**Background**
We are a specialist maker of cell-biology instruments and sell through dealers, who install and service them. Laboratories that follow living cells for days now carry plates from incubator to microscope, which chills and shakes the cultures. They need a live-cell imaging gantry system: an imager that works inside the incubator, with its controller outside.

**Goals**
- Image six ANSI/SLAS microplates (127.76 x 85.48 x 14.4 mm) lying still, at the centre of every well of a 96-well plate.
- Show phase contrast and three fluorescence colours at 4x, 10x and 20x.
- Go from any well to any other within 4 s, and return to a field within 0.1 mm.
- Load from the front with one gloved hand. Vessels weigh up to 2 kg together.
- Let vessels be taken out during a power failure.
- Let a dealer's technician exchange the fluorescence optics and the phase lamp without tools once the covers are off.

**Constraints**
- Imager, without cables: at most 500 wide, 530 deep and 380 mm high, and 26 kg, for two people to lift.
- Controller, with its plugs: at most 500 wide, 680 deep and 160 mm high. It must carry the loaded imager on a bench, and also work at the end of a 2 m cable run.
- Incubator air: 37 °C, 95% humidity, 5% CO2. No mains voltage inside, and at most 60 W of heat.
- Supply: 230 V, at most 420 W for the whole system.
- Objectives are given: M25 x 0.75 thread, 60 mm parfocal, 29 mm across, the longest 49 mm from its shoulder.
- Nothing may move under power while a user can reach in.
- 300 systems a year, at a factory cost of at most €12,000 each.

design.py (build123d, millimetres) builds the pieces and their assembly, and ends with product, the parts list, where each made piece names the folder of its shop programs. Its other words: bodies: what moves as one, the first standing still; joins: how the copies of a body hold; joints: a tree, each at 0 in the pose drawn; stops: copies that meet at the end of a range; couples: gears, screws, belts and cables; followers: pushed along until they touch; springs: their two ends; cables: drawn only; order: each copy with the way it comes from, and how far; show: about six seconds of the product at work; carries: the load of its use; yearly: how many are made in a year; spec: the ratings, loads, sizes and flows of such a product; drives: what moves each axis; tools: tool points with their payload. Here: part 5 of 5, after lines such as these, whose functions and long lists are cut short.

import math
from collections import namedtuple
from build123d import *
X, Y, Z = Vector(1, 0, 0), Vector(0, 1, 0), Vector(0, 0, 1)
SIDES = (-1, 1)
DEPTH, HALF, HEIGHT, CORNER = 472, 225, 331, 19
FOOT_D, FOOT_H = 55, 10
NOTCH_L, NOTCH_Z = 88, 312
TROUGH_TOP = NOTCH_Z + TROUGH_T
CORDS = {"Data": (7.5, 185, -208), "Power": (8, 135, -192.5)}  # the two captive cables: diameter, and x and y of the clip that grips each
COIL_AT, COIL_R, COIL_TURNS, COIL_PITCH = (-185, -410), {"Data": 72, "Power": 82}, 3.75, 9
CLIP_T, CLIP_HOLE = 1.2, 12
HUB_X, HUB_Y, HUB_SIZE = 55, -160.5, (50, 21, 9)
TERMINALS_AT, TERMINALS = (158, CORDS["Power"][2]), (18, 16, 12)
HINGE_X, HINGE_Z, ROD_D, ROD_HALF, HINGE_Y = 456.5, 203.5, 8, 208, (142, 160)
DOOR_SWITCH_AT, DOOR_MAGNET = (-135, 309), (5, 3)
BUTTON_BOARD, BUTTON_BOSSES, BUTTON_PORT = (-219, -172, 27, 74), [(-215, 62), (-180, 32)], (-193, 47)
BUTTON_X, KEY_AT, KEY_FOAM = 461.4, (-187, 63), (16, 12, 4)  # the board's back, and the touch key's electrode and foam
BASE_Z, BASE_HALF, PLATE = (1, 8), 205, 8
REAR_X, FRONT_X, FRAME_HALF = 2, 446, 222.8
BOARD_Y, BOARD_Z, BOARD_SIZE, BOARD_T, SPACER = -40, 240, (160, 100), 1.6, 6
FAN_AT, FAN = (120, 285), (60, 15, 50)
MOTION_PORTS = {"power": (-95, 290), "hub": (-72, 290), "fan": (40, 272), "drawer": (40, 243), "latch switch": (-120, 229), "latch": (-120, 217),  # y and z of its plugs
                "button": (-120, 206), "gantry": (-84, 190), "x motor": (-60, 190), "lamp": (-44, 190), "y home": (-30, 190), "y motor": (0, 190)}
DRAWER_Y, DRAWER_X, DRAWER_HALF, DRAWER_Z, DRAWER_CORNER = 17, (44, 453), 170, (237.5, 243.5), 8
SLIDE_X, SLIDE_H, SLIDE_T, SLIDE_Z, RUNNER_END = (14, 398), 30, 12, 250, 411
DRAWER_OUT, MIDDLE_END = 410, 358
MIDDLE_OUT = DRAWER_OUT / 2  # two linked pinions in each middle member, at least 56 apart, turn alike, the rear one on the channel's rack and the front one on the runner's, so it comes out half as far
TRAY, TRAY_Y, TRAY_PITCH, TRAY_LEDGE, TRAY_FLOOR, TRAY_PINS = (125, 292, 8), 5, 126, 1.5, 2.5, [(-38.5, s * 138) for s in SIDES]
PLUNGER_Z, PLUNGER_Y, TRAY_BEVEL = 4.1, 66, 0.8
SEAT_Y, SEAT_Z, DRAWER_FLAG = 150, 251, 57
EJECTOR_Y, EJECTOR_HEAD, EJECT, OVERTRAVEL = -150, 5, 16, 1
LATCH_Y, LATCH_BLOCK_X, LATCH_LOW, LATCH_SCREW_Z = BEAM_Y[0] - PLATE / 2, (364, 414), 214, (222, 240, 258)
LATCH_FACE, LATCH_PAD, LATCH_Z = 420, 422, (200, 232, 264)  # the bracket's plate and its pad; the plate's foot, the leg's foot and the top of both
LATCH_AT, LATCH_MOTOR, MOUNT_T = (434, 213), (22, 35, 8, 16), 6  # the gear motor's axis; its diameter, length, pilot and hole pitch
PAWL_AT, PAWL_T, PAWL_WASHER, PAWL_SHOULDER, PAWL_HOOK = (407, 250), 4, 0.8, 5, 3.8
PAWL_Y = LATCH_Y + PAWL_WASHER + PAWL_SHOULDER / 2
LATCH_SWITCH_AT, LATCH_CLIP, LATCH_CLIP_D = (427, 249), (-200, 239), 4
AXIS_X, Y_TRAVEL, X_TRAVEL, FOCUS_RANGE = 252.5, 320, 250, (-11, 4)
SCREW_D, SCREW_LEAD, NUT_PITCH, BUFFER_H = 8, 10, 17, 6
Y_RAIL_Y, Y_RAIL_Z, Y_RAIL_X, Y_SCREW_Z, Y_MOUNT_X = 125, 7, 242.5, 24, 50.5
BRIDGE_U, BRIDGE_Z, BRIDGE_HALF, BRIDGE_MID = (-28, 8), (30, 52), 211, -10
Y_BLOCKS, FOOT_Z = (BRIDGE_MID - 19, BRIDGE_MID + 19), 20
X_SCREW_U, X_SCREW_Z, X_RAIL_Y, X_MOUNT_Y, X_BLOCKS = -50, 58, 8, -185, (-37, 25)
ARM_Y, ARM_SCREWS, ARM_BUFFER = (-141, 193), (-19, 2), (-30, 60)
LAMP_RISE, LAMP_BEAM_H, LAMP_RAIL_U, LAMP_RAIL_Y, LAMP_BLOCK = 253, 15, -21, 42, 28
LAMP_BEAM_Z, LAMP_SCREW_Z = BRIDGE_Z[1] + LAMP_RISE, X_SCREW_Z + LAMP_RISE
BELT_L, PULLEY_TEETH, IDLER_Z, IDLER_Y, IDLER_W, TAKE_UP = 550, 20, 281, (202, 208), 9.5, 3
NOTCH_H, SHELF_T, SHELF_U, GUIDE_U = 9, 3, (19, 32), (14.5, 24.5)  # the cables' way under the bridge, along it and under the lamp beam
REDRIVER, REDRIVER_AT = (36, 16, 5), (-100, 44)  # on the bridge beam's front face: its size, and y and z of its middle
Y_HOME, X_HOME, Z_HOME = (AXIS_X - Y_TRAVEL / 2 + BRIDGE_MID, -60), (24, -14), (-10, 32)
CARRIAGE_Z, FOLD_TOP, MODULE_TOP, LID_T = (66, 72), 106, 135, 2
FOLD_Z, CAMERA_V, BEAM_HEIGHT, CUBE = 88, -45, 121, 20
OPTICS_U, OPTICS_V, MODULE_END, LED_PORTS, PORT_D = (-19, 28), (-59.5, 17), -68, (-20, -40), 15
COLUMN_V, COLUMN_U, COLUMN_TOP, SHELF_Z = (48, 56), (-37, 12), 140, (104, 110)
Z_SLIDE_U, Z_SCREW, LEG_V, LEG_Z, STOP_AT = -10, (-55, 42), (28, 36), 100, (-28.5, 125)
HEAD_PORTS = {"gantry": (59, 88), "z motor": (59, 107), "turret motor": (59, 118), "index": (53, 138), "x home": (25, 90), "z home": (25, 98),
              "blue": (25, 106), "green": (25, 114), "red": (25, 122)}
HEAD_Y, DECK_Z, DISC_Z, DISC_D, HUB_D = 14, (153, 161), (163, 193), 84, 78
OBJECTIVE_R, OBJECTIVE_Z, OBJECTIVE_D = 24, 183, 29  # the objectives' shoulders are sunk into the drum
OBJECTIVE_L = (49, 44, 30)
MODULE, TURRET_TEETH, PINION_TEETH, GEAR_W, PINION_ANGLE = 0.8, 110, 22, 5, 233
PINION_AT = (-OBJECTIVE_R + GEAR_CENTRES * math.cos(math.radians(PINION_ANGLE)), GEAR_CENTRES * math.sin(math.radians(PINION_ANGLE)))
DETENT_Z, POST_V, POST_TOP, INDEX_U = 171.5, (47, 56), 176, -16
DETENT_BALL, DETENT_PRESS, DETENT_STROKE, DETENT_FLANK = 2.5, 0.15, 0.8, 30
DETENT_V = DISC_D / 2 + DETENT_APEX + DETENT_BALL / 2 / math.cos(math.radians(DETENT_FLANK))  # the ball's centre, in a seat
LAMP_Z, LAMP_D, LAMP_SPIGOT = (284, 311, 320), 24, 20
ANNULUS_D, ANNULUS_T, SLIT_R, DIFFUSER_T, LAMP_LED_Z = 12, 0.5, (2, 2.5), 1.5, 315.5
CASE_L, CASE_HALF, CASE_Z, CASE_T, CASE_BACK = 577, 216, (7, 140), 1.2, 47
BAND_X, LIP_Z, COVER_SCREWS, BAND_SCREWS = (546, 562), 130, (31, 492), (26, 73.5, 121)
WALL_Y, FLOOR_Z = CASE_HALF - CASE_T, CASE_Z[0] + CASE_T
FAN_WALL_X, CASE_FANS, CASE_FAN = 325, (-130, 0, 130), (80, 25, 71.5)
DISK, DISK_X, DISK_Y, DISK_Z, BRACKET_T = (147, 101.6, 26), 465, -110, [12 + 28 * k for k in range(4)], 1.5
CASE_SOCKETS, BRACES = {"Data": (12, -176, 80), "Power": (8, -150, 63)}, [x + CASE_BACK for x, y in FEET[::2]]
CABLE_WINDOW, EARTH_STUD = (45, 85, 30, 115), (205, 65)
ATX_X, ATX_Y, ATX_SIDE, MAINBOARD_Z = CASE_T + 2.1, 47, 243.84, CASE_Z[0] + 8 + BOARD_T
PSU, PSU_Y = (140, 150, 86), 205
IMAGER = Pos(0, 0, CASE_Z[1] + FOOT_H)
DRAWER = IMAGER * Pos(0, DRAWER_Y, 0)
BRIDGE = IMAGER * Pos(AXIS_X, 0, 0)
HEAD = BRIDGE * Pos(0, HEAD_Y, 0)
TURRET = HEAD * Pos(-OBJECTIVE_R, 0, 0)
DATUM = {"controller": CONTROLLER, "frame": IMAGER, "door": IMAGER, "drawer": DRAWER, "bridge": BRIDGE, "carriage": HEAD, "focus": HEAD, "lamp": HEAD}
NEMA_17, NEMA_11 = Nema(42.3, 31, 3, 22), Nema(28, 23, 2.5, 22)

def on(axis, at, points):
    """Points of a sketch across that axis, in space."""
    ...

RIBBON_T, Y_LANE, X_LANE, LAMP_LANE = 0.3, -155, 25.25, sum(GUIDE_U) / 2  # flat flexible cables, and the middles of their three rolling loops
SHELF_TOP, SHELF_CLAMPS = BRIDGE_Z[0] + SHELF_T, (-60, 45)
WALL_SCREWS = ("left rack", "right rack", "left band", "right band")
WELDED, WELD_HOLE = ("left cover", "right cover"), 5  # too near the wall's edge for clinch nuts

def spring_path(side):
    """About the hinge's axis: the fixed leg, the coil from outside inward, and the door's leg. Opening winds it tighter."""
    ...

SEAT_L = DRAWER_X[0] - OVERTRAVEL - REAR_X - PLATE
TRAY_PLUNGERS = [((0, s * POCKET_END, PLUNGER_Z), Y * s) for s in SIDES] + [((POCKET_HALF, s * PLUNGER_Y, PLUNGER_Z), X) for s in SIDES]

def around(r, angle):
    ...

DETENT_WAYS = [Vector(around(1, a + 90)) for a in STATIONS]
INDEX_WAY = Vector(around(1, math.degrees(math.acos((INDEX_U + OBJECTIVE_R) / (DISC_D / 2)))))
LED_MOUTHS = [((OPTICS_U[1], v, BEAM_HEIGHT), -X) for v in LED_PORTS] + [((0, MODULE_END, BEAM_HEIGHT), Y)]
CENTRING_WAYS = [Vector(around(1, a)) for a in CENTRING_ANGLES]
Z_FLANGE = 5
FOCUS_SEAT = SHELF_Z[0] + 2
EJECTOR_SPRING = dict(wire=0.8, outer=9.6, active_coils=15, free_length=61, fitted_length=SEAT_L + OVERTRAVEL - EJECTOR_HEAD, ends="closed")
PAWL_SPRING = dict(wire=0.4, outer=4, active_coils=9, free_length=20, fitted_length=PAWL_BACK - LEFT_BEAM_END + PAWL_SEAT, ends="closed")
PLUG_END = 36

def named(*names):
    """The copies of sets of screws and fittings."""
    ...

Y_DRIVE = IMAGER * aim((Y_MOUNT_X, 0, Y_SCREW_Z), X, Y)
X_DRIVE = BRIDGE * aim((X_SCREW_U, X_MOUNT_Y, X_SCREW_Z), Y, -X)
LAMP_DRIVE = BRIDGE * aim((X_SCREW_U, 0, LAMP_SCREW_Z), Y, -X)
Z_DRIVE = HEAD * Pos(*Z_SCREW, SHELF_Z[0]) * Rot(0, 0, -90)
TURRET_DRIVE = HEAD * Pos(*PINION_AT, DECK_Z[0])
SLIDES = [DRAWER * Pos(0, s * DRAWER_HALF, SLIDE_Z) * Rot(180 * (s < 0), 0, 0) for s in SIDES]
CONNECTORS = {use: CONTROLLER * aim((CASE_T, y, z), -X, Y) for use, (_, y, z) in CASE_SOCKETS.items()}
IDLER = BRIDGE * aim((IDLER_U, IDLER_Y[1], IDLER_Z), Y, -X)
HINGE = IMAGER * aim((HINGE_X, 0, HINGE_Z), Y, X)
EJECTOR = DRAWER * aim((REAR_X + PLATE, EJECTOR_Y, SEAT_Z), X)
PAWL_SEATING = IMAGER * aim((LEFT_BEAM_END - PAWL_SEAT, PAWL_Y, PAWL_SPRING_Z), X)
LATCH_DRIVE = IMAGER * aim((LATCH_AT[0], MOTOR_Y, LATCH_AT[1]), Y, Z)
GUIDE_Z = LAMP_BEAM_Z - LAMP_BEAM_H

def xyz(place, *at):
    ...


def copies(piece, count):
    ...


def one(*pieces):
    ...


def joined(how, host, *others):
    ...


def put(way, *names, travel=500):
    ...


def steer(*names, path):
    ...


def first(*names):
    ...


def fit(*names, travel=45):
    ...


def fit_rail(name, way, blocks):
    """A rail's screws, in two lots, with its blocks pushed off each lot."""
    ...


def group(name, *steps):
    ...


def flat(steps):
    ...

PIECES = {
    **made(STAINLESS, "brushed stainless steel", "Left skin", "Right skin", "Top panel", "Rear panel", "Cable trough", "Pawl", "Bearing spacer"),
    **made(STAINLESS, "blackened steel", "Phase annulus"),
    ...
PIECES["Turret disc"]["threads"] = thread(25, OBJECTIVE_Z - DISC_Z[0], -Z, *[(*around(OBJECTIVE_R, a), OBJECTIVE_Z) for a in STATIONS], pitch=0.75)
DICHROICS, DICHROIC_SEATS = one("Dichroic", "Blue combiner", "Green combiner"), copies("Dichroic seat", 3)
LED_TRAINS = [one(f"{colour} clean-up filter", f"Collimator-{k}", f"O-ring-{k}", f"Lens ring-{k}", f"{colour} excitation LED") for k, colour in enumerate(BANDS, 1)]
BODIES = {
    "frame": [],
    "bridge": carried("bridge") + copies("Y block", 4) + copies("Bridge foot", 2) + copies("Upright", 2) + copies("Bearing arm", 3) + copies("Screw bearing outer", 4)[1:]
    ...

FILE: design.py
# The bezel's inserts are melted in, and the cover's braces spot-welded
JOINS = [
    *joined("press", "Chassis", "Earth stud", *named("mainboard posts", *[f"{name} nuts" for name in WALL_SCREWS])),
    *joined("weld", "Chassis", *named(*[f"{name} nuts" for name in WELDED])),
    *joined("press", "Fan wall", *named("fan wall nuts", "case fans nuts")), *joined("press", "Fascia", *named("fascia posts")),
    *joined("press", "Disk bracket-2", *named("disk feet nuts")[:2]), *joined("press", "Disk bracket-1", *named("disk feet nuts")[2:]),
    *joined("weld", "Case cover", *copies("Cover brace", 2)), *joined("glue", "Chassis", *copies("Case foot", 4)),
    *joined("rests", "Case cover", *copies("Foot", 4)),
    *joined("press", "Bezel", *named("inserts", "board inserts")), *joined("glue", "Bezel", "Light guide", *copies("Door pad", 2)), *joined("glue", "Light guide", "Button pad"),
    *joined("press", "Lower panel", *named("panel studs")), *joined("press", "Door", *named("door studs", "door posts")), *joined("glue", "Button board", "Key foam"),
    *joined("glue", "Door strip", "Door", "Door magnet"), *joined("glue", "Pawl", "Pawl magnet"),
    *joined("press", "Base plate", *named("frame dowels")), *joined("press", "Front frame", "Screw bearing outer-1", *named("front rest")),
    *joined("press", "Rear frame", *named("rear rest")),
    *[[f"Screw bearing outer-{k + 1}", f"Bearing arm-{k}", "press"] for k in (1, 2, 3)],
    *[[f"Screw bearing inner-{k + 1}", f"{screw} screw-1", "press"] for k, screw in enumerate(("Y", "X", "Lamp", "Lamp"))],
    *[[pin, foot, "press"] for pin, foot in zip(named("foot dowels"), copies("Bridge foot", 2))], *joined("press", "Bridge foot-1", "X flag"),
    *joined("press", "Bridge beam", "Y flag", *named("left beam dowel", "right beam dowel")), *joined("press", "Lamp beam", *named("left lamp dowel", "right lamp dowel")),
    *joined("press", "Carriage plate", *named("column dowel", "fold dowels")), *joined("press", "Focus leg", "Z stop pin", "Z flag", *named("deck dowel")),
    *joined("press", "Fold block", *named("module dowels")), *joined("glue", "Fold block", "Tube lens", *copies("Fold mirror", 2)),
    *joined("glue", "Module body", "Emission filter", *DICHROIC_SEATS), *joined("press", "Module body", *named("combiner stop")),
    *[[plate, seat, "glue"] for plate, seat in zip(DICHROICS, DICHROIC_SEATS)],
    *joined("press", "Turret deck", "Turret spindle", *named("post dowels")), *joined("glue", "Turret disc", "Index magnet", *copies("Detent seat", 3)),
    *joined("press", "Turret disc", "Turret gear", *copies("Turret bearing outer", 2)),
    *joined("glue", "Lamp housing", "Lamp LED", "Condenser lens"), *joined("glue", "Annulus cell", "Diffuser"),
    *joined("press", "Drawer back", "Drawer flag"), *joined("press", "Drawer pan", *named("tray pins")), *joined("rests", "Drawer pan", *copies("Tray", 3)),
    *joined("tie", "Cable guide", *copies("Guide tie", 3)), *joined("tie", "Upright", *copies("Upright tie", 2)),
]

Y_RANGE, X_RANGE = [-Y_TRAVEL / 2, Y_TRAVEL / 2], [-X_TRAVEL / 2, X_TRAVEL / 2]


def joint(name, kind, parent, child, at, axis, limits=None, **more):
    return {"name": name, "type": kind, "on": parent, "moves": child, "at": at, "axis": list(axis), **({"range": list(limits)} if limits else {}), **more}


JOINTS = [
    joint("Y", "slide", "frame", "bridge", xyz(BRIDGE, BRIDGE_MID, 0, FOOT_Z), X, Y_RANGE),
    joint("X", "slide", "bridge", "carriage", xyz(HEAD, BRIDGE_MID, 0, CARRIAGE_Z[0]), Y, X_RANGE),
    joint("Z", "slide", "carriage", "focus", xyz(HEAD, Z_SLIDE_U, 42, 117), Z, FOCUS_RANGE),
    joint("turret", "hinge", "focus", "turret", xyz(TURRET, 0, 0, DISC_Z[0] + 5), Z),
    joint("lamp", "slide", "bridge", "lamp", xyz(HEAD, LAMP_RAIL_U, LAMP_BLOCK, LAMP_BEAM_Z + 5), Y, X_RANGE),
    joint("y screw", "hinge", "frame", "y screw", xyz(Y_DRIVE, 0, 0, 0), X),
    joint("x screw", "hinge", "bridge", "x screw", xyz(X_DRIVE, 0, 0, 0), Y),
    joint("lamp screw", "hinge", "bridge", "lamp screw", xyz(LAMP_DRIVE, 0, 0, ARM_Y[1]), Y),
    joint("idler", "hinge", "bridge", "idler", xyz(IDLER, 0, 0, IDLER_W / 2), Y),
    joint("z screw", "hinge", "carriage", "z screw", xyz(Z_DRIVE, 0, 0, 0), Z),
    joint("pinion", "hinge", "focus", "pinion", xyz(TURRET_DRIVE, 0, 0, 0), Z),
    joint("detent", "slide", "focus", "detent", xyz(TURRET, 0, DETENT_V, DETENT_Z), Y, (-DETENT_PRESS, DETENT_STROKE - DETENT_PRESS)),
    joint("latch", "hinge", "frame", "eccentric", xyz(LATCH_DRIVE, 0, 0, 0), Y),
    joint("pawl", "hinge", "frame", "pawl", xyz(IMAGER, PAWL_AT[0], PAWL_Y, PAWL_AT[1]), -Y, (0, 12)),
    joint("ejector", "slide", "frame", "ejector", xyz(EJECTOR, 0, 0, SEAT_L / 2), X, (-OVERTRAVEL, EJECT)),
    # Unlatched, the drawer is ejected and drawn out by hand. Its cam opens the door, and the springs shut the door behind it
    joint("door", "hinge", "frame", "door", xyz(IMAGER, HINGE_X, 0, HINGE_Z), Y, (0, 90)),
    joint("drawer", "slide", "frame", "drawer", xyz(DRAWER, AXIS_X, 0, SLIDE_Z), X, (-OVERTRAVEL, DRAWER_OUT), after={"latch": 180}, holds_by=one("Door ramp", "Door cam")),
    *[joint(f"{hand} slide", "slide", "frame", f"{hand} slide", xyz(place, AXIS_X, 0, 0), X, (-OVERTRAVEL / 2, MIDDLE_OUT)) for hand, place in zip(("left", "right"), SLIDES)],
]

STOPS = [{"joint": name, "at": at, "between": one(*pair)} for name, at, *pair in (
    ("Y", Y_RANGE[0], "Bridge beam", *named("y rear buffer")), ("Y", Y_RANGE[1], "Bridge foot", named("y front buffers")[0]),
    ("X", X_RANGE[0], "X block-1", *named("x left buffer")), ("X", X_RANGE[1], "X block-2", *named("x right buffer")),
    ("lamp", X_RANGE[0], "Lamp carriage", *named("lamp left buffer")), ("lamp", X_RANGE[1], "Lamp block", *named("lamp right buffer")),
    ("Z", FOCUS_RANGE[0], "Z stop pin", "Column"), ("Z", FOCUS_RANGE[1], "Z stop pin", "Column"),
    ("door", 0, "Door", "Door pad"), ("door", 90, "Door", "Hinge block"),
    ("ejector", -OVERTRAVEL, "Ejector sleeve", "Rear frame"), ("ejector", EJECT, "Ejector sleeve", "Ejector screw"),
    ("drawer", -OVERTRAVEL, "Drawer back", "Seat pin"), ("drawer", DRAWER_OUT, "Slide runner", "Slide middle"))]

COUPLES = [
    {"follows": "y screw", "drive": "Y", "ratio": -360 / SCREW_LEAD, "between": one("Y screw", "Y nut"), "unit": True},
    {"follows": "x screw", "drive": "X", "ratio": -360 / SCREW_LEAD, "between": one("X screw", "X nut"), "unit": True},
    {"follows": "lamp screw", "drive": "x screw", "between": ["Pulley-2", "Pulley-1"], "belt": "Belt-1"},
    {"follows": "idler", "drive": "x screw", "between": ["Idler-1", "Pulley-1"], "belt": "Belt-1"},
    {"follows": "lamp", "drive": "lamp screw", "ratio": -SCREW_LEAD / 360, "between": one("Lamp nut", "Lamp screw"), "unit": True},
    {"follows": "z screw", "drive": "Z", "ratio": -360, "between": one("Z screw", "Z nut"), "unit": True},
    {"follows": "pinion", "drive": "turret", "ratio": -TURRET_TEETH / PINION_TEETH, "between": one("Turret pinion", "Turret gear")},
    *[{"follows": f"{hand} slide", "drive": "drawer", "ratio": MIDDLE_OUT / DRAWER_OUT, "between": [f"Slide middle-{k}", f"Slide runner-{k}"], "unit": True}
      for k, hand in enumerate(("left", "right"), 1)],
]

CASE_ORDER = [
    first("Chassis"), fit(*[f"{name} nuts" for name in WELDED + WALL_SCREWS], "mainboard posts"), put(-Z, "Earth stud", *copies("Case foot", 4)), put(-X, "Case rear"),
    # The grommet strip is pushed onto the window's edge, all round
    group("fan wall", first("Fan wall"), fit("fan wall nuts", "case fans nuts"), {"put": one("Edge grommet"), "in_place": "wound"}, put(X, *copies("Case fan", 3)), fit("case fans")),
    put(Z, "@fan wall"), fit("fan wall", "left rivets", "right rivets", "left rack", "right rack"),
    steer("Mainboard", path=[X * 14, Z * 200]), fit("mainboard", travel=200), steer("Computer supply", path=[X * 14, Z * 200]), fit("psu"), put(Z, "Imager supply"), fit("supply"),
    put(Z, "Earth washer"), put(Z, "Earth terminal"), put(Z, "Earth nut"), put(X, "Data socket", "Power socket", travel=30), put(-X, "Data socket nut", "Power socket nut"),
    group("left bracket", first("Disk bracket-2"), put(Z, *named("disk feet nuts")[:2], travel=20)),
    group("disks", first("Disk bracket-1"), put(Z, *named("disk feet nuts")[2:], travel=20), put(-Y, *copies("Disk", 4)), fit("right disks"), put(-Y, "@left bracket"), fit("left disks")),
    put(Z, "@disks"), fit("disk feet"),
    group("fascia", first("Fascia"), fit("fascia posts")),
    group("case front", first("Case front"), put(X, "Display"), fit("display"), put(X, "@fascia"), fit("fascia")),
    put(X, "@case front"), fit("left band", "right band"),
    group("cover", first("Case cover"), put(-Z, *copies("Cover brace", 2))), put(Z, "@cover"), fit("left cover", "right cover"),
]


def bearing(k, way):
    return put(way, f"Screw bearing outer-{k}", f"Screw bearing inner-{k}", travel=30)


GANTRY_ORDER = [
    first("Base plate"), put(-Z, *copies("Foot", 4)), fit("foot", "frame dowels"),
    put(Z, "Y rail-1", "Y rail-2", *copies("Y block", 4)), fit_rail("y rail", X, copies("Y block", 4)), put(Z, "Slot sensor-1"), fit("y sensor", "base clamp", "base clamp screws"),
    group("hinge", first("Hinge rod"), put(-Y, "Hinge block-1"), put(Y, "Hinge block-2"), put(-Y, "Left door lug"), put(Y, "Right door lug"), fit("lug screws"),
          put(-Y, "Left door spring"), put(Y, "Right door spring")),
    group("front frame", first("Front frame"), bearing(1, -X), fit("y front buffers", "front rest"), steer("@hinge", path=[Z * 4, -X * 60]), fit("hinge block"),
          put(X, "Door switch"), fit("door switch")),
    put(Z, "@front frame"), fit("front frame"),
    group("y drive", first("Y motor mount"), put(-X, "Y motor", "Y screw"), fit("y motor", "y rear buffer"), put(X, "Y nut block"), put(X, "Y nut"), fit("y nut")),
    steer("@y drive", path=[-X * 9, Z * 500]), fit("y mount"),
    group("left foot", first("Bridge foot-1"), put(Z, "X flag", named("foot dowels")[0])), group("right foot", first("Bridge foot-2"), put(Z, named("foot dowels")[1])),
    put(Z, "@left foot"), put(Z, "@right foot"), fit("y blocks"),
    group("beam", first("Bridge beam"), put(-Z, "Y flag"), fit("left beam dowel", "right beam dowel", "bridge clamp", "bridge clamp screws"), put(X, "Redriver"), fit("redriver")),
    put(Z, "@beam"), fit("bridge foot", "y nut block"), put(Z, "Cable shelf"), fit("cable shelf", "shelf clamps", "shelf clamps screws"),
    put(Z, "X rail", *copies("X block", 2)), fit_rail("x rail", Y, copies("X block", 2)),
    group("x drive", first("X motor mount"), put(-Y, "X motor", "X screw"), fit("x motor", "x left buffer"), put(Y, "X nut"), put(Y, "X nut block"), fit("x nut")),
    put(Z, "@x drive"), fit("x mount"),
    group("x arm", first("Bearing arm-1"), bearing(2, -Y), fit("x right buffer")), put(Y, "@x arm"), fit("x arm"), put(Y, "Pulley-1"), put(-X, "Pulley screw-1", travel=30),
]

HEAD_ORDER = [
    group("carriage", first("Carriage plate"), fit("column dowel", "fold dowels"), put(-Z, "Slot sensor-2"), fit("x sensor", "carriage clamp", "carriage clamp screws"),
          put(Z, "Slot sensor-3"), fit("z sensor"),
          group("column", first("Column"), put(-Z, "Z motor", "Z screw"), fit("z motor"), put(-Y, "Z slide base", "Z slide table"), fit("z slide base")),
          put(Z, "@column"), fit("column")),
    put(Z, "@carriage"), fit("x blocks", "x nut block"),
    group("leg", first("Focus leg"), put(-Z, "Z flag"), fit("deck dowel")), put(-Y, "@leg"), fit("z slide table"), put(Y, "Z stop pin"),
    put(Z, "Focus spring"), put(Z, "Z nut"), fit("head spacers"), put(X, "Head board", travel=60), fit("head board"),
    group("fold", first("Fold block"), fit("module dowels"), put(-Z, *copies("Fold mirror", 2)), put(Z, "Tube lens"), put(-X, "Camera adapter"), put(-X, "Camera")),
    put(Z, "@fold"), fit("fold block", "camera screw", "head clamp", "head clamp screws"),
    [group(f"splitter {k}", first(seat), put(way, plate)) for k, (seat, plate, way) in enumerate(zip(DICHROIC_SEATS, DICHROICS, (Z, X, X)), 1)],
    group("module", first("Module body"), fit("combiner stop"), put(-Z, "Emission filter"), [put(Z, f"@splitter {k}") for k in (1, 2, 3)],
          [put(-way, copy) for train, (_, way) in zip(LED_TRAINS, LED_MOUTHS) for copy in train],
          fit("side leds", "end led"), put(Z, "Module lid"), fit("module lid")),
    put(Z, "@module"), fit("module", travel=60),
    group("disc", first("Turret disc"), put(-Z, "Turret gear"), put(-Z, "Turret bearing outer-2", "Turret bearing inner-2"), put(-Z, "Bearing spacer"),
          put(-Z, "Turret bearing outer-1", "Turret bearing inner-1"), put(INDEX_WAY, "Index magnet"), [put(way, seat) for way, seat in zip(DETENT_WAYS, copies("Detent seat", 3))]),
    group("deck", first("Turret deck"), put(-Z, "Turret spindle"), put(-Z, "Turret motor", "Turret rotor"), fit("turret motor", "post dowels")),
    put(Z, "@deck"), fit("deck", "z nut"), put(Z, "@disc"), [put(Z, piece) for piece in ("Preload sleeve", "Wave washer", "Spindle collar", "Spindle nut", "Turret pinion")],
    put(Vector(*around(1, PINION_ANGLE + 180 / PINION_TEETH)), "Pinion screw", travel=30),
    put(Z, "Detent post"), fit("post"), put(Y, "Detent body", "Detent ball"), put(Y, "Index sensor"), put(Z, "Objective 20x", "Objective 10x", "Objective 4x"),
]

UPPER_ORDER = [
    group("rear frame", first("Rear frame"), put(X, "Seat pin"), put(X, "Slot sensor-4"), fit("seat pin", "drawer sensor", "motion spacers", "rear rest"), put(X, "Motion board"),
          fit("motion board"), put(X, "Fan"), fit("fan"), put(X, "Ejector spring"), put(X, "Ejector sleeve"), put(X, "Ejector screw")),
    put(Z, "@rear frame"), fit("rear frame"),
    group("pawl", first("Pawl"), put(-Y, "Pawl magnet")),
    group("latch bracket", first("Latch bracket"), put(Y, "Latch switch", travel=30), put(X, "Latch clip"), fit("latch clip")),
    group("left beam", first("Left slide beam"), put(X, "Pawl spring"), put(-Y, "Latch block"), fit("latch block"), put(X, "@latch bracket"), fit("latch bracket"),
          put(Y, "Pawl washer"), put(Y, "@pawl"), put(Y, "Pawl screw"), put(Y, "Slide channel-1", "Slide middle-1", "Slide runner-1"), fit("left slide", "beam clamps", "beam clamps screws")),
    group("right beam", first("Right slide beam"), put(-Y, "Slide channel-2", "Slide middle-2", "Slide runner-2"), fit("right slide")),
    put(-Y, "@left beam"), fit("left beam rear", "latch leg"), put(Y, "@right beam"), fit("right beam rear", "right beam front"),
    group("drawer back", first("Drawer back"), put(X, "Drawer flag", travel=60)),
    group("pan", first("Drawer pan"), fit("tray pins"), put(-Y, "Left drawer side"), put(Y, "Right drawer side"), fit("left side", "right side"), put(-X, "@drawer back"),
          fit("drawer back"), put(X, "Door cam"), fit("cam"), put(Z, "Handle"), fit("handle"), put(-Z, "Door pusher"), fit("pusher")),
    put(X, "@pan"), fit("left runner", "right runner"), steer("Catch pin", path=[-Y * 22, X * 100]), fit("catch pin", travel=12),
    [group(f"tray {k + 1}", first(f"Tray-{k + 1}"), [put(way, f"Tray plunger-{4 * k + n + 1}") for n, (_, way) in enumerate(TRAY_PLUNGERS)]) for k in range(3)],
    [put(Z, f"@tray {k + 1}") for k in range(3)],
    group("left arm", first("Bearing arm-2"), bearing(3, Y), fit("lamp left buffer")), group("right arm", first("Bearing arm-3"), bearing(4, -Y), fit("lamp right buffer")),
    group("cell", first("Annulus cell"), put(Z, "Phase annulus"), put(Z, "Diffuser")),

    group("lamp", first("Lamp housing"), put(-Z, "@cell"), [put(way, screw, travel=30) for way, screw in zip(CENTRING_WAYS, copies("Centring screw", 3))],
          put(-Z, "Condenser lens"), put(Z, "Lamp LED")),
    group("lamp screw", first("Lamp screw"), put(Y, "Lamp nut")),
    group("lamp beam", first("Lamp beam"), fit("left lamp dowel", "right lamp dowel"), put(Z, "Lamp rail", "Lamp block"), fit_rail("lamp rail", Y, one("Lamp block")), put(Z, "Lamp carriage"),
          fit("lamp block"), put(Y, "@lamp screw"), fit("lamp nut"), put(-Y, "@left arm"), put(Y, "@right arm"), fit("lamp arm"), put(Y, "Pulley-2"),
          put(-X, "Pulley screw-2"), put(-Z, "@lamp"), fit("lamp", "lamp clamp", "lamp clamp screws"), put(-Z, "Cable guide"), fit("cable guide")),
    group("right upright", first("Upright-2"), put(-Y, "Idler bracket"), fit("idler bracket"), put(Y, "Idler hub", "Idler"), fit("idler")),
    put(-Y, "Upright-1"), put(Y, "@lamp beam"), fit("left upright"), put(Y, "@right upright"), fit("right upright"),
    {"put": ["Belt-1"], "in_place": "wound"},  # with the idler slid forward it is slack enough to pass the flanges
    {"put": copies("Guide tie", 3) + copies("Upright tie", 2), "in_place": "tied"},
]

SHELL_ORDER = [
    group("panel", first("Lower panel"), fit("panel studs")),
    group("bezel", first("Bezel"), fit("inserts", "board inserts"), put(X, *copies("Door pad", 2)), put(-X, "Light guide"), put(X, "Button pad"),
          group("key", first("Button board"), put(X, "Key foam")), put(-X, "@key"), fit("button board"), put(X, "@panel"), fit("panel nuts")),
    put(X, "@bezel"), fit("bezel"),
    group("strip", first("Door strip"), put(-X, "Door magnet")),
    group("door", first("Door"), fit("door studs", "door posts"), put(-X, "@strip"), put(-X, "Door ramp"), fit("ramp nuts")), put(X, "@door"),
    [steer(*screws, path=[-X * 10, Y * 100 * s]) for s, screws in zip(SIDES, (named("door lugs")[:2], named("door lugs")[2:]))],
    group("latch drive", first("Latch motor mount"), put(-Y, "Latch motor", "Latch shaft"), fit("latch motor"), put(Y, "Latch eccentric"), put(-Z, "Eccentric screw")),
    steer("@latch drive", path=[-Z * 10, -Y * 100]), fit("latch mount"), {"put": copies("Wire tie", 3), "in_place": "tied"},
    group("trough", first("Cable trough"), put(Z, "USB hub", "Terminal block"), fit("hub", "terminals"), put(Z, "Data clip", "Power clip"), fit("clips", "clip nuts")),
    put(Z, "@trough"), fit("trough"),
    put(Z, "Top panel"), fit("roof"), steer(*named("roof front"), path=[-X * 25, -Z * 25, Y * 450]),  # from inside, through the open right side
    put(-Y, "Left skin"), put(Y, "Right skin"), fit("skin bottom"), put(-X, "Rear panel"), fit("skin rear"),
]


def lead(d, finish, *legs):
    """A cable in straight runs, bent at each corner to 3.1 diameters, or to the corner's fourth number. A leg is a link and corners about its datum."""
    corners = [(link, (DATUM[link] * Pos(*c[:3])).position, c[3] if len(c) > 3 else 3.1 * d) for link, *points in legs for c in points]
    ways = [(b[1] - a[1]).normalized() for a, b in zip(corners, corners[1:])]
    marks = [(*corners[0][:2], ways[0])]
    for (link, at, radius), before, after in zip(corners[1:], ways, ways[1:]):
        back = radius * math.tan(math.radians(before.get_angle(after)) / 2)
        marks += [(link, at - before * back, before), (link, at + after * back, after)]
    marks.append((*corners[-1][:2], ways[-1]))
    marks = [mark for mark, last in zip(marks, [None, *marks]) if not last or (mark[1] - last[1]).length > 0.5]
    return {"d": d, "finish": finish, "through": [[link.replace("controller", "frame"), [round(v, 2) for v in at], [round(v, 4) for v in way]] for link, at, way in marks]}


def pair(d, finishes, shift, *legs):
    """Two single wires, each shifted so far off the way."""
    return [lead(d, finish, *[(link, *[(*(Vector(c[:3]) + Vector(shift) * s), *c[3:]) for c in corners]) for link, *corners in legs]) for s, finish in zip(SIDES, finishes)]


def halves(shift, *legs):
    """The feed and the return half of the lamp's ribbon, side by side."""
    return [lead(RIBBON_T, GREY, *[(link, *[(x + s * shift, y + s * shift * (link != "bridge"), *rest) for x, y, *rest in corners]) for link, *corners in legs]) for s in SIDES]


def coiled(use):
    """A cable's slack, from the top of its coil down to the bench."""
    low, end = CORDS[use][0] / 2 + 0.5, round(360 * COIL_TURNS)
    return [xyz(Pos(*COIL_AT), *around(COIL_R[use], -angle), low + COIL_PITCH * (end - angle) / 360) for angle in range(0, end + 1, 45)]


def cord(use, finish, inside, *points):
    """A captive cable: from its end in the trough, through its clip and the notch, then in a smooth curve through points to its plug."""
    d, x, y = CORDS[use]
    cable = lead(d, finish, ("frame", *inside, (x, y, CORD_Z[use]), (NOTCH_L, y, CORD_Z[use])))
    points = [Vector(p) for p in (cable["through"][-1][1], *points, xyz(CONNECTORS[use], 0, 0, PLUG_END))]
    ways = [*[((b - a).normalized() + (c - b).normalized()).normalized() for a, b, c in zip(points, points[1:], points[2:])], X]
    return cable | {"through": cable["through"] + [["frame", list(at), [round(v, 4) for v in way]] for at, way in zip(points[1:], ways)]}


def motion_port(name, *onward):
    return ("frame", (PORT_X, *MOTION_PORTS[name]), *onward)


def head_port(name):
    return (PORT_U, *HEAD_PORTS[name])


def down_behind(name):
    """From the motion board's lower edge back into the rear frame's window, clear of the optical head."""
    y = MOTION_PORTS[name][0]
    return motion_port(name, (PORT_X, y, 183), (WINDOW_X, y, 166))


def layer(k):
    """The middle of a ribbon in a stack, from the face that the stack lies on."""
    return (k + 0.55) * (RIBBON_T + 0.02)


def ribbon_port(name):
    """From a ribbon socket on the motion board's lower edge back into the rear frame's window."""
    y, z = MOTION_PORTS[name]
    return (RIBBON_X, y, z), (RIBBON_X, y, z - 7, 3), (WINDOW_X, y, z - 24, 3)


def y_loop(k, *start):
    """Down to the base, forward, folded twice, back round the rolling loop and into the notch under the bridge. Ribbon 0 lies outermost."""
    x, low, high = WINDOW_X + layer(k), BASE_Z[1] + layer(k), BRIDGE_Z[0] + NOTCH_H - layer(k)
    return ("frame", *start, (x, FEED_LANE, 110 - 15 * k), (x, FEED_LANE, 47, 3), (x + 8, FEED_LANE, 33, 3), (x + 8, FEED_LANE, low, 3), (Y_FOLD, FEED_LANE, low), (Y_FOLD, Y_LANE, low),
            *[(Y_LOOP_X + layer(k), Y_LANE, z, (high - low) / 2) for z in (low, high)])


def notch(k, u):
    """Where a ribbon is folded aside, in front of the notch."""
    return u, Y_LANE, BRIDGE_Z[0] + NOTCH_H - layer(k)


def shelf(k):
    """The height of a ribbon on the shelf."""
    return SHELF_TOP + layer(1 - k)


def redriver_port(side, beyond=0):
    return BRIDGE_U[1] + REDRIVER[2] / 2, REDRIVER_AT[0] + side * (REDRIVER[0] / 2 + beyond), REDRIVER_AT[1]


def x_loop(k, *start):
    """Along the shelf, round the rolling loop and through the clamp under the carriage. Ribbon 1 lies outermost."""
    low, high = shelf(k), CARRIAGE_Z[0] - layer(1 - k)
    return (("bridge", *start, *[(X_LANE, X_LOOP_Y + layer(k), z, (high - low) / 2) for z in (low, high)]),
            ("carriage", (X_LANE, 15, high), (RISER_U - layer(k), 15, high)))


PORT_X, PORT_U, WINDOW_X = REAR_X + PLATE + SPACER + BOARD_T + 2.5, COLUMN_U[1] + SPACER + BOARD_T + 2.5, 6
RIBBON_X, RIBBON_U, BEAM_FACE = PORT_X - 1.5, PORT_U - 1.5, LATCH_Y - 1.8
FEED_LANE, Y_FOLD, Y_LOOP_X, X_LOOP_Y, LAMP_LOOP_Y, RISER_U = -180, 240, 115, 136, 125, 38.8
FLAG_LANE = (BRIDGE_U[1] + X_HOME[0] - 1.5) / 2  # out of the notch, between the beam and the X flag
CORD_Z = {use: TROUGH_TOP + CLIP_T + d / 2 for use, (d, _, _) in CORDS.items()}
JACKET_END, HUB_REAR, HUB_Z = TERMINALS_AT[0] - TERMINALS[0] / 2 + 1, HUB_X - HUB_SIZE[0] / 2, TROUGH_TOP + HUB_SIZE[2] / 2
CLIP_X, REED_Z = LATCH_FACE + CLIP_T + LATCH_CLIP_D / 2, DOOR_SWITCH_AT[1] - 7
PSU_X, DISK_REAR = CASE_T + PSU[0], DISK_X - DISK[0] / 2 + 6
BLACK, GREY, YELLOW, RED, BLUE = "black rubber", "#8d8d88 plastic", "#e2b93b plastic", "#b0302a plastic", "#2a4aa8 plastic"

# Rails
#   Mains 100-240 V, 3.5 A: only inside the computer supply, behind its IEC inlet, switch and fuse. A green-yellow wire earths the chassis at a stud of its own.
#   12 V 25 A and 5 V 10 A, computer supply: mainboard, four disks, imager supply; the three case fans and the display hang on mainboard headers.
#   24 V 4 A, imager supply: black cable to a terminal block in the trough, two wires to a 3 A plug and a 2 A fuse on the motion board, which makes 5 V 1.5 A and 3.3 V.
#   Fan, latch, hub, gantry, sensors and button each have a fuse of their own, below their plug's rating.
#   The gantry ribbon brings the head board 24 V 0.1 A, from which it makes its own 5 V.
# Data: a USB 3 header of the mainboard, panel socket, grey cable, hub in the trough. The hub serves the motion board's processor at 12 Mbit/s by the four-core lead
# that also brings the hub its 5 V, and the camera at 5 Gbit/s by two 24-way ribbons with a redriver between them, on the bridge.
#   USB 3 allows a cable 7.5 dB at 2.5 GHz. The grey cable has screened pairs of 24 AWG, 1.8 dB/m: 6.7 dB with plug, socket and lead.
#   The ribbons are screened, 90 ohm and low-loss (polyolefin), 4 dB/m and 1.5 dB for folds and sockets: 5.3 dB to the redriver and 4 dB on to the camera.
# Loads and inputs, each on a keyed plug of the motion board unless the head board is named
#   Y motor 1.5 A and X motor 1.2 A: one stepper driver each, whose shunts limit it to that current; a four-core lead to Y, a 12-way ribbon through the Y loop to X.
#   Z motor and turret motor, 0.67 A: likewise; the 26-way gantry ribbon through both loops, head board, a twisted pair to each coil.
#   Excitation LEDs, one at a time: a 350 mA current sink each on the head board, two wires each. Phase lamp, 100 mA: a 6-way ribbon, Y loop, left upright, lamp loop.
#   Camera, 5 V 0.6 A: from the hub, by its ribbons through both loops.
#   Y home sensor, drawer sensor and latch switch: their own leads. X and Z home sensors and turret index: head board and gantry ribbon.
#   Latch motor, 0.1 A and 0.3 A stalled, and fan, 0.06 A: low-side switches with freewheel diodes. The latch motor runs one turn, until its switch finds the hook down again.
#   Button board: one lead for 3.3 V and return, one for its touch output and lights.
# All that rolls is high-flex flat cable of 0.5 pitch, 0.5 A a core, at a radius of 14 or more (48 thicknesses), and is clamped at both ends of its loop.
# The steppers run open loop and need no brake. There is no stop button: the drawer sensor and the door switch, in series on one plug,
# hold the four drivers' enable and the fan's switch off unless both are shut; so does a pull-up, until the processor runs.
CABLES = [
    cord("Power", BLACK, [(JACKET_END, CORDS["Power"][2], CORD_Z["Power"])], (56, -194, 474), (27, -196, 477), (0, -197, 470), (-18, -198, 440), (-33, -198, 382), (-47, -198, 312),
         (-64, -200, 241), (-93, -203, 157), (-116, -208, 87), (-131, -214, 44), (-130, -245, 20), (-112, -295, 17), (-103, -355, 32), *coiled("Power"),
         (-150, -308, 4.5), (-144, -265, 4.5), (-150, -215, 5), (-153, -178, 9), (-146, -152, 32), (-118, -150, 56)),
    cord("Data", GREY, [(HUB_REAR + HUB_SIZE[0], HUB_Y, HUB_Z), (222, HUB_Y, HUB_Z), (222, CORDS["Data"][2], CORD_Z["Data"])], (71, -212, 471), (52, -226, 467), (35, -233, 445),
         (25, -233, 411), (27, -233, 346), (18, -233, 285), (0, -233, 213), (-31, -234, 158), (-70, -236, 104), (-96, -240, 69), (-111, -254, 44), (-114, -298, 36), (-113, -355, 41), *coiled("Data"),
         (-141, -315, 4.3), (-132, -270, 4.3), (-137, -235, 5), (-138, -200, 14), (-135, -178, 42), (-118, -176, 72)),
    *pair(1.8, (RED, BLACK), (0, 0.7, 0.7), ("frame", (TERMINALS_AT[0] + TERMINALS[0] / 2 - 1, TERMINALS_AT[1], 320), (176, TERMINALS_AT[1], 320), (176, -173.5, 316), (40, -173.5, 316),
                                             (PORT_X, -173.5, 324), (PORT_X, MOTION_PORTS["power"][0], 324), (PORT_X, MOTION_PORTS["power"][0], MOTION_PORTS["power"][1] - 4))),
    lead(3, GREY, ("frame", (HUB_REAR, HUB_Y + 7, HUB_Z + 1), (15.5, HUB_Y + 7, HUB_Z + 1), (15.5, MOTION_PORTS["hub"][0], HUB_Z + 1), (PORT_X, *MOTION_PORTS["hub"]))),
    lead(3, BLACK, (*down_behind("y motor"), (WINDOW_X, 0, 85), (15, 0, 65), (15, 0, Y_SCREW_Z + NEMA_17.side / 2 - 4))),
    lead(2, GREY, (*down_behind("y home"), (WINDOW_X, -30, 110), (WINDOW_X, Y_HOME[1], 70), (WINDOW_X, Y_HOME[1], 45), (15, Y_HOME[1], 33), (15, Y_HOME[1], 9.5), (Y_HOME[0] - 3.2, Y_HOME[1], 9.5))),
    lead(2, GREY, motion_port("drawer", (PORT_X, 45, MOTION_PORTS["drawer"][1]), (11.5, 56, SEAT_Z), (11.5, DRAWER_Y + DRAWER_FLAG - 12.5, SEAT_Z))),
    *pair(1.2, (RED, BLACK), (0, 0, 1.5), motion_port("fan", (PORT_X, FAN_AT[0] - FAN[0] / 2, MOTION_PORTS["fan"][1]))),
    *pair(1.8, (GREY, BLACK), (1, 0, 1.1), motion_port("button", (PORT_X, BEAM_FACE, 206), (PORT_X, BEAM_FACE, 232.5), (334, BEAM_FACE, 232.5), (340, -182, 190),
                                                       (436, BUTTON_PORT[0], 190), (436, *BUTTON_PORT), (BUTTON_X - 1, *BUTTON_PORT))),
    *pair(1.8, (YELLOW, YELLOW), (0.65, 0.65, 0.65),
          motion_port("latch", (PORT_X, -135, 217), (28, -150, 212), (28, -183, 212), (28, -183, 237.5), (50, BEAM_FACE, 237.5), (340, BEAM_FACE, 237.5), (356, -176, 271),
                      (416, -174, 271), (425, -174, 271), (426, -191, 261), (CLIP_X, LATCH_CLIP[0], 251), (CLIP_X, LATCH_CLIP[0], 230), (436, -192, 229), (446, -193, 227),
                      (448.5, -200.5, 218), (448.5, -200.5, 200), (436, -210, 195), (LATCH_AT[0], -218, 203))),
    lead(1.8, BLUE, motion_port("latch switch", (PORT_X, -138, 229), (34, -150, 218), (34, -187, 218), (34, -187, 246), (56, BEAM_FACE, 246), (334, BEAM_FACE, 246), (350, -179, 276),
                                (431, -177, 276), (434, -176, 260), (434, -194, 256), (LATCH_SWITCH_AT[0], -196, LATCH_SWITCH_AT[1], 3),
                                *on("y", LATCH_Y - 15, [LATCH_SWITCH_AT]))),
    *pair(1.2, (YELLOW, YELLOW), (0.6, 0.45, 0.6),
          motion_port("drawer", (PORT_X, 48, MOTION_PORTS["drawer"][1]), (12.5, 48, 263), (12.5, -145, 263), (12.5, -160, 270), (12.5, BEAM_FACE - 1, 270), (12.5, BEAM_FACE, 242),
                      (337, BEAM_FACE, 242), (350, BEAM_FACE - 1, 270), (365, -169, 271), (424, -169, 272), (443, -154, 279), (443, -154, REED_Z - 2),
                      (FRONT_X + PLATE + 2.5, -154, REED_Z), (FRONT_X + PLATE + 2.5, DOOR_SWITCH_AT[0] - 11, REED_Z))),
    lead(RIBBON_T, BLACK, y_loop(0, (HUB_REAR, HUB_Y + 3, HUB_Z - 2), (10.4, HUB_Y + 3, HUB_Z - 2, 3), (10.4, HUB_Y + 3, 180, 3), (WINDOW_X, HUB_Y, 166, 3), (WINDOW_X, HUB_Y, 110)),
         ("bridge", notch(0, FLAG_LANE), (FLAG_LANE, -142, notch(0, FLAG_LANE)[2], 3), (*redriver_port(-1, 6), 3), redriver_port(-1))),
    lead(RIBBON_T, BLACK, *x_loop(0, redriver_port(1), (*redriver_port(1, 4), 3), (X_LANE, -72, shelf(0), 3)),
         ("carriage", (RISER_U - layer(0), 15, 82), (OPTICS_U[1] + layer(0), -6, 82, 3), (OPTICS_U[1] + layer(0), -64, 82, 3), (-68, -64, FOLD_Z, 3), (-68, CAMERA_V, FOLD_Z, 3),
          (OPTICS_U[0] - 42.5, CAMERA_V, FOLD_Z))),
    lead(RIBBON_T, GREY, y_loop(1, *ribbon_port("gantry"), (WINDOW_X, MOTION_PORTS["gantry"][0], 95)),
         *x_loop(1, notch(1, FLAG_LANE), (FLAG_LANE, -145, notch(1, FLAG_LANE)[2], 3), (FLAG_LANE, -133, shelf(1), 3), (FLAG_LANE, -100, shelf(1)), (X_LANE, -100, shelf(1))),
         ("carriage", (RISER_U - layer(1), 15, 79), (RISER_U - layer(1), 68, HEAD_PORTS["gantry"][1], 3), (RIBBON_U, 68, HEAD_PORTS["gantry"][1], 3), (RIBBON_U, *HEAD_PORTS["gantry"]))),
    lead(RIBBON_T, GREY, y_loop(2, *ribbon_port("x motor"), (WINDOW_X, MOTION_PORTS["x motor"][0], 80)),
         ("bridge", notch(2, 21), (21, -198, notch(2, 21)[2], 3), (21, -198, 90), (X_SCREW_U, -214.5, 90, 3), (X_SCREW_U, -214.5, X_SCREW_Z + NEMA_17.side / 2 - 4))),
    *halves(0.75, y_loop(3, *ribbon_port("lamp"), (WINDOW_X, MOTION_PORTS["lamp"][0], 65)),
            ("bridge", notch(3, 12), (12, -208, notch(3, 12)[2], 3), (12, -208, 60, 10), (3, 0.3 - BRIDGE_HALF, 80, 10), (3, 0.3 - BRIDGE_HALF, 268, 10),
             (LAMP_LANE, -205, GUIDE_Z + 0.3, 3), *[(LAMP_LANE, LAMP_LOOP_Y, z, (LAMP_Z[2] - GUIDE_Z) / 2) for z in (GUIDE_Z + 0.3, LAMP_Z[2] + 0.3)]),
            ("lamp", (LAMP_LANE, 0, LAMP_Z[2] + 0.3), (0, 0, LAMP_Z[2] + 0.3, 3), (0, 0, LAMP_LED_Z + BOARD_T))),
    *pair(1.8, (RED, BLUE), (0, 0, 0.95), ("carriage", head_port("z motor"), (PORT_U, 67, HEAD_PORTS["z motor"][1]), (-79, 67, 76.5), (-79, Z_SCREW[1], 76.5),
                                           (Z_SCREW[0] - 10, Z_SCREW[1], 76.5))),
    *pair(1.8, (RED, BLUE), (0, 0, 0.95), ("carriage", head_port("turret motor"), (PORT_U, 67, HEAD_PORTS["turret motor"][1]), (-79, 67, 116), (-79, 30, 105)),
          ("focus", (-79, -68, 125.5), (PINION_AT[0], -68, 125.5), (PINION_AT[0], PINION_AT[1] - 10, 125.5))),
    lead(1.5, GREY, ("carriage", head_port("index"), (PORT_U, HEAD_PORTS["index"][0], 147)), ("focus", (PORT_U, 66, 180), (INDEX_U, 66, DETENT_Z), (INDEX_U, 58, DETENT_Z))),
    lead(1.5, GREY, ("carriage", head_port("x home"), (39, *HEAD_PORTS["x home"]), (39, 6, 85), (39, 6, 64.5), (X_HOME[0], 0, 64.5), (X_HOME[0], X_HOME[1] + 3.2, 64.5))),
    lead(1.5, GREY, ("carriage", head_port("z home"), (30, *HEAD_PORTS["z home"]), (30, 19, 87), (14, 19, 87), (2, 19, 74), (Z_HOME[0] + 3.2, 21, 73.5))),
    *[wire for name, v, s in (("blue", LED_PORTS[0], -4), ("green", LED_PORTS[1], 0))
      for wire in pair(1, (RED, BLACK), (0, 0, 0.6),
                       ("carriage", head_port(name), (31.5, *HEAD_PORTS[name]), (31.5, v + 22, BEAM_HEIGHT + s), (OPTICS_U[1] + BOARD_T, v + 7, BEAM_HEIGHT + s)))],
    *pair(1, (RED, BLACK), (0, 0, 0.6),
          ("carriage", head_port("red"), (31.5, *HEAD_PORTS["red"]), (31.5, -77, BEAM_HEIGHT + 4), (7, -77, BEAM_HEIGHT), (7, MODULE_END - BOARD_T, BEAM_HEIGHT))),
    lead(2.8, "#7fae2e plastic", ("controller", (PSU_X, EARTH_STUD[1], 25), (155, EARTH_STUD[1], 25), (170, EARTH_STUD[1], FLOOR_Z + 2.55), (EARTH_STUD[0] - 17, EARTH_STUD[1], FLOOR_Z + 2.55))),
    *pair(2.8, (YELLOW, BLACK), (0, 4, 0), ("controller", (PSU_X, 165, 60), (157, 165, 60), (157, 165, FLOOR_Z + 16))),
    lead(4, BLACK, ("controller", (157, 110, FLOOR_Z + 16), (157, 110, 105), (110, CASE_SOCKETS["Power"][1], 105), (45, CASE_SOCKETS["Power"][1], 95), (35, *CASE_SOCKETS["Power"][1:]),
                    (CASE_T + 9, *CASE_SOCKETS["Power"][1:]))),
    lead(4, GREY, ("controller", (50, CASE_SOCKETS["Data"][1], MAINBOARD_Z), (50, *CASE_SOCKETS["Data"][1:]), (CASE_T + 9, *CASE_SOCKETS["Data"][1:]))),
    lead(8, BLACK, ("controller", (PSU_X, 75, 62), (200, 75, 62), (232, -25, 62), (232, -25, MAINBOARD_Z))),
    *[lead(3, finish, ("controller", *start, (300, slot + 3 * k, 84 + 7 * k), (368 + 4 * k, slot + 3 * k, 84 + 7 * k), (368 + 4 * k, DISK_Y + port, z + 3), (DISK_REAR, DISK_Y + port, z + 3)))
      for k, z in enumerate(DISK_Z) for finish, slot, port, start in (
          (BLACK, 68, -30, [(PSU_X, 60 + 2 * k, 78 + 4 * k), (290, 60 + 2 * k, 78 + 4 * k)]),
          (RED, 50, -5, [(222, -140 - 8 * k, MAINBOARD_Z), (222, -140 - 8 * k, 84 + 7 * k), (262, 50 + 3 * k, 84 + 7 * k)]))],
    *[wire for y in CASE_FANS
      for wire in pair(1.2, (RED, BLACK), (0, 1.5, 0), ("controller", (FAN_WALL_X + CASE_T, y, 73.5), (290, y, 73.5), (243, y / 4 - 90, 45), (243, y / 4 - 90, MAINBOARD_Z)))],
    lead(3, GREY, ("controller", (BAND_X[1] + 4, 100, 76), (BAND_X[1] + 4, 100, 62), (400, 100, 62), (360, 65, 42), (290, 65, 42), (230, 25, 42), (230, 25, MAINBOARD_Z))),
]

product = {
    "name": "Live-cell imaging gantry with its controller",
    "yearly": 300,
    "pieces": PIECES, "bodies": BODIES, "joins": JOINS, "joints": JOINTS, "stops": STOPS, "couples": COUPLES,
    "followers": [
        {"joint": "detent", "between": one("Detent ball") + copies("Detent seat", 3), "toward": -1},  # holds 0.06 N m and lets go at 0.1
        # Against the ejector and its own spring, 8 N on its foot and 0.03 N m at the motor lift the pawl; the closing drawer's pin lifts it too, by its ramp
        {"joint": "pawl", "between": one("Pawl", "Latch eccentric"), "toward": -1},
        {"joint": "ejector", "between": one("Ejector sleeve", "Drawer back"), "toward": 1},
        {"joint": "door", "between": one("Door ramp", "Door cam"), "toward": -1},
    ],
    "springs": [{"copy": "Focus spring-1", "from": ["carriage", xyz(HEAD, *Z_SCREW, FOCUS_SEAT)], "to": ["focus", xyz(HEAD, *Z_SCREW, DECK_Z[0] - Z_FLANGE)]},
                {"copy": "Ejector spring-1", "from": ["frame", xyz(EJECTOR, 0, 0, 0)], "to": ["ejector", xyz(EJECTOR, 0, 0, EJECTOR_SPRING["fitted_length"])]},
                {"copy": "Pawl spring-1", "from": ["frame", xyz(PAWL_SEATING, 0, 0, 0)], "to": ["pawl", xyz(PAWL_SEATING, 0, 0, PAWL_SPRING["fitted_length"])]},
                *[{"copy": f"{hand} door spring-1", "from": ["frame", xyz(HINGE, *spring_path(s)[0] @ 0)], "to": ["door", xyz(HINGE, *spring_path(s)[2] @ 1)]}
                  for s, hand in zip(SIDES, ("Left", "Right"))]],
    # Rated is half a stepper's holding torque, peak all of it; the 10 mm screws pass 50% of the work, the 1 mm screw 30%.
    "drives": [
        {"joint": "Y", "by": one("Y motor", "Y screw"), "rated": 66, "peak": 132, "speed": 100},
        {"joint": "X", "by": one("X motor", "X screw"), "rated": 41, "peak": 82, "speed": 100},
        {"joint": "Z", "by": one("Z motor", "Z screw"), "rated": 56, "peak": 113, "speed": 5},
        {"joint": "turret", "by": one("Turret motor", "Turret rotor"), "rated": 0.15, "peak": 0.3, "speed": 120},
        {"joint": "latch", "by": one("Latch motor", "Latch shaft"), "rated": 0.1, "peak": 0.3, "speed": 180},
    ],
    "tools": [{"on": "Objective 20x-1", "at": xyz(HEAD, 0, 0, OBJECTIVE_Z + OBJECTIVE_L[0]), "payload_kg": 0}],  # the optics carry nothing: the vessels lie in the drawer
    "carries": [{"on": copies("Tray", 3), "newtons": 20}],
    "cables": CABLES,
    "order": flat([*CASE_ORDER, group("imager", *GANTRY_ORDER, *HEAD_ORDER, *UPPER_ORDER, *SHELL_ORDER), put(Z, "@imager"),
                   put(-X, "Data plug", "Power plug", travel=150)]),
    "show": [
        {"move": {"latch": 180}, "seconds": 0.3},
        {"move": {"drawer": EJECT}, "seconds": 0.3},
        {"move": {"drawer": DRAWER_OUT}, "seconds": 1.1},
        {"move": {"Y": Y_RANGE[1], "X": 100, "Z": FOCUS_RANGE[0]}, "seconds": 1.2},
        {"move": {"turret": 120}, "seconds": 0.7},
        {"move": {"X": -100, "Z": 0}, "seconds": 1},
        {"move": {"drawer": 0}, "seconds": 1.1},
        {"move": {"latch": 360}, "seconds": 0.3},
        {"move": {"Y": -TRAY_PITCH, "X": DRAWER_Y + TRAY_Y - HEAD_Y - PLUNGER_Y}, "seconds": 0.6},
        {"move": {"X": DRAWER_Y + TRAY_Y - HEAD_Y + PLUNGER_Y}, "light": True, "seconds": 0.7},
    ],
    "spec": {"size": [None, 2 * HALF, CASE_Z[1] + FOOT_H + HEIGHT], "grams": 23100 + 16600, "volts": 230, "watts": 420},
}
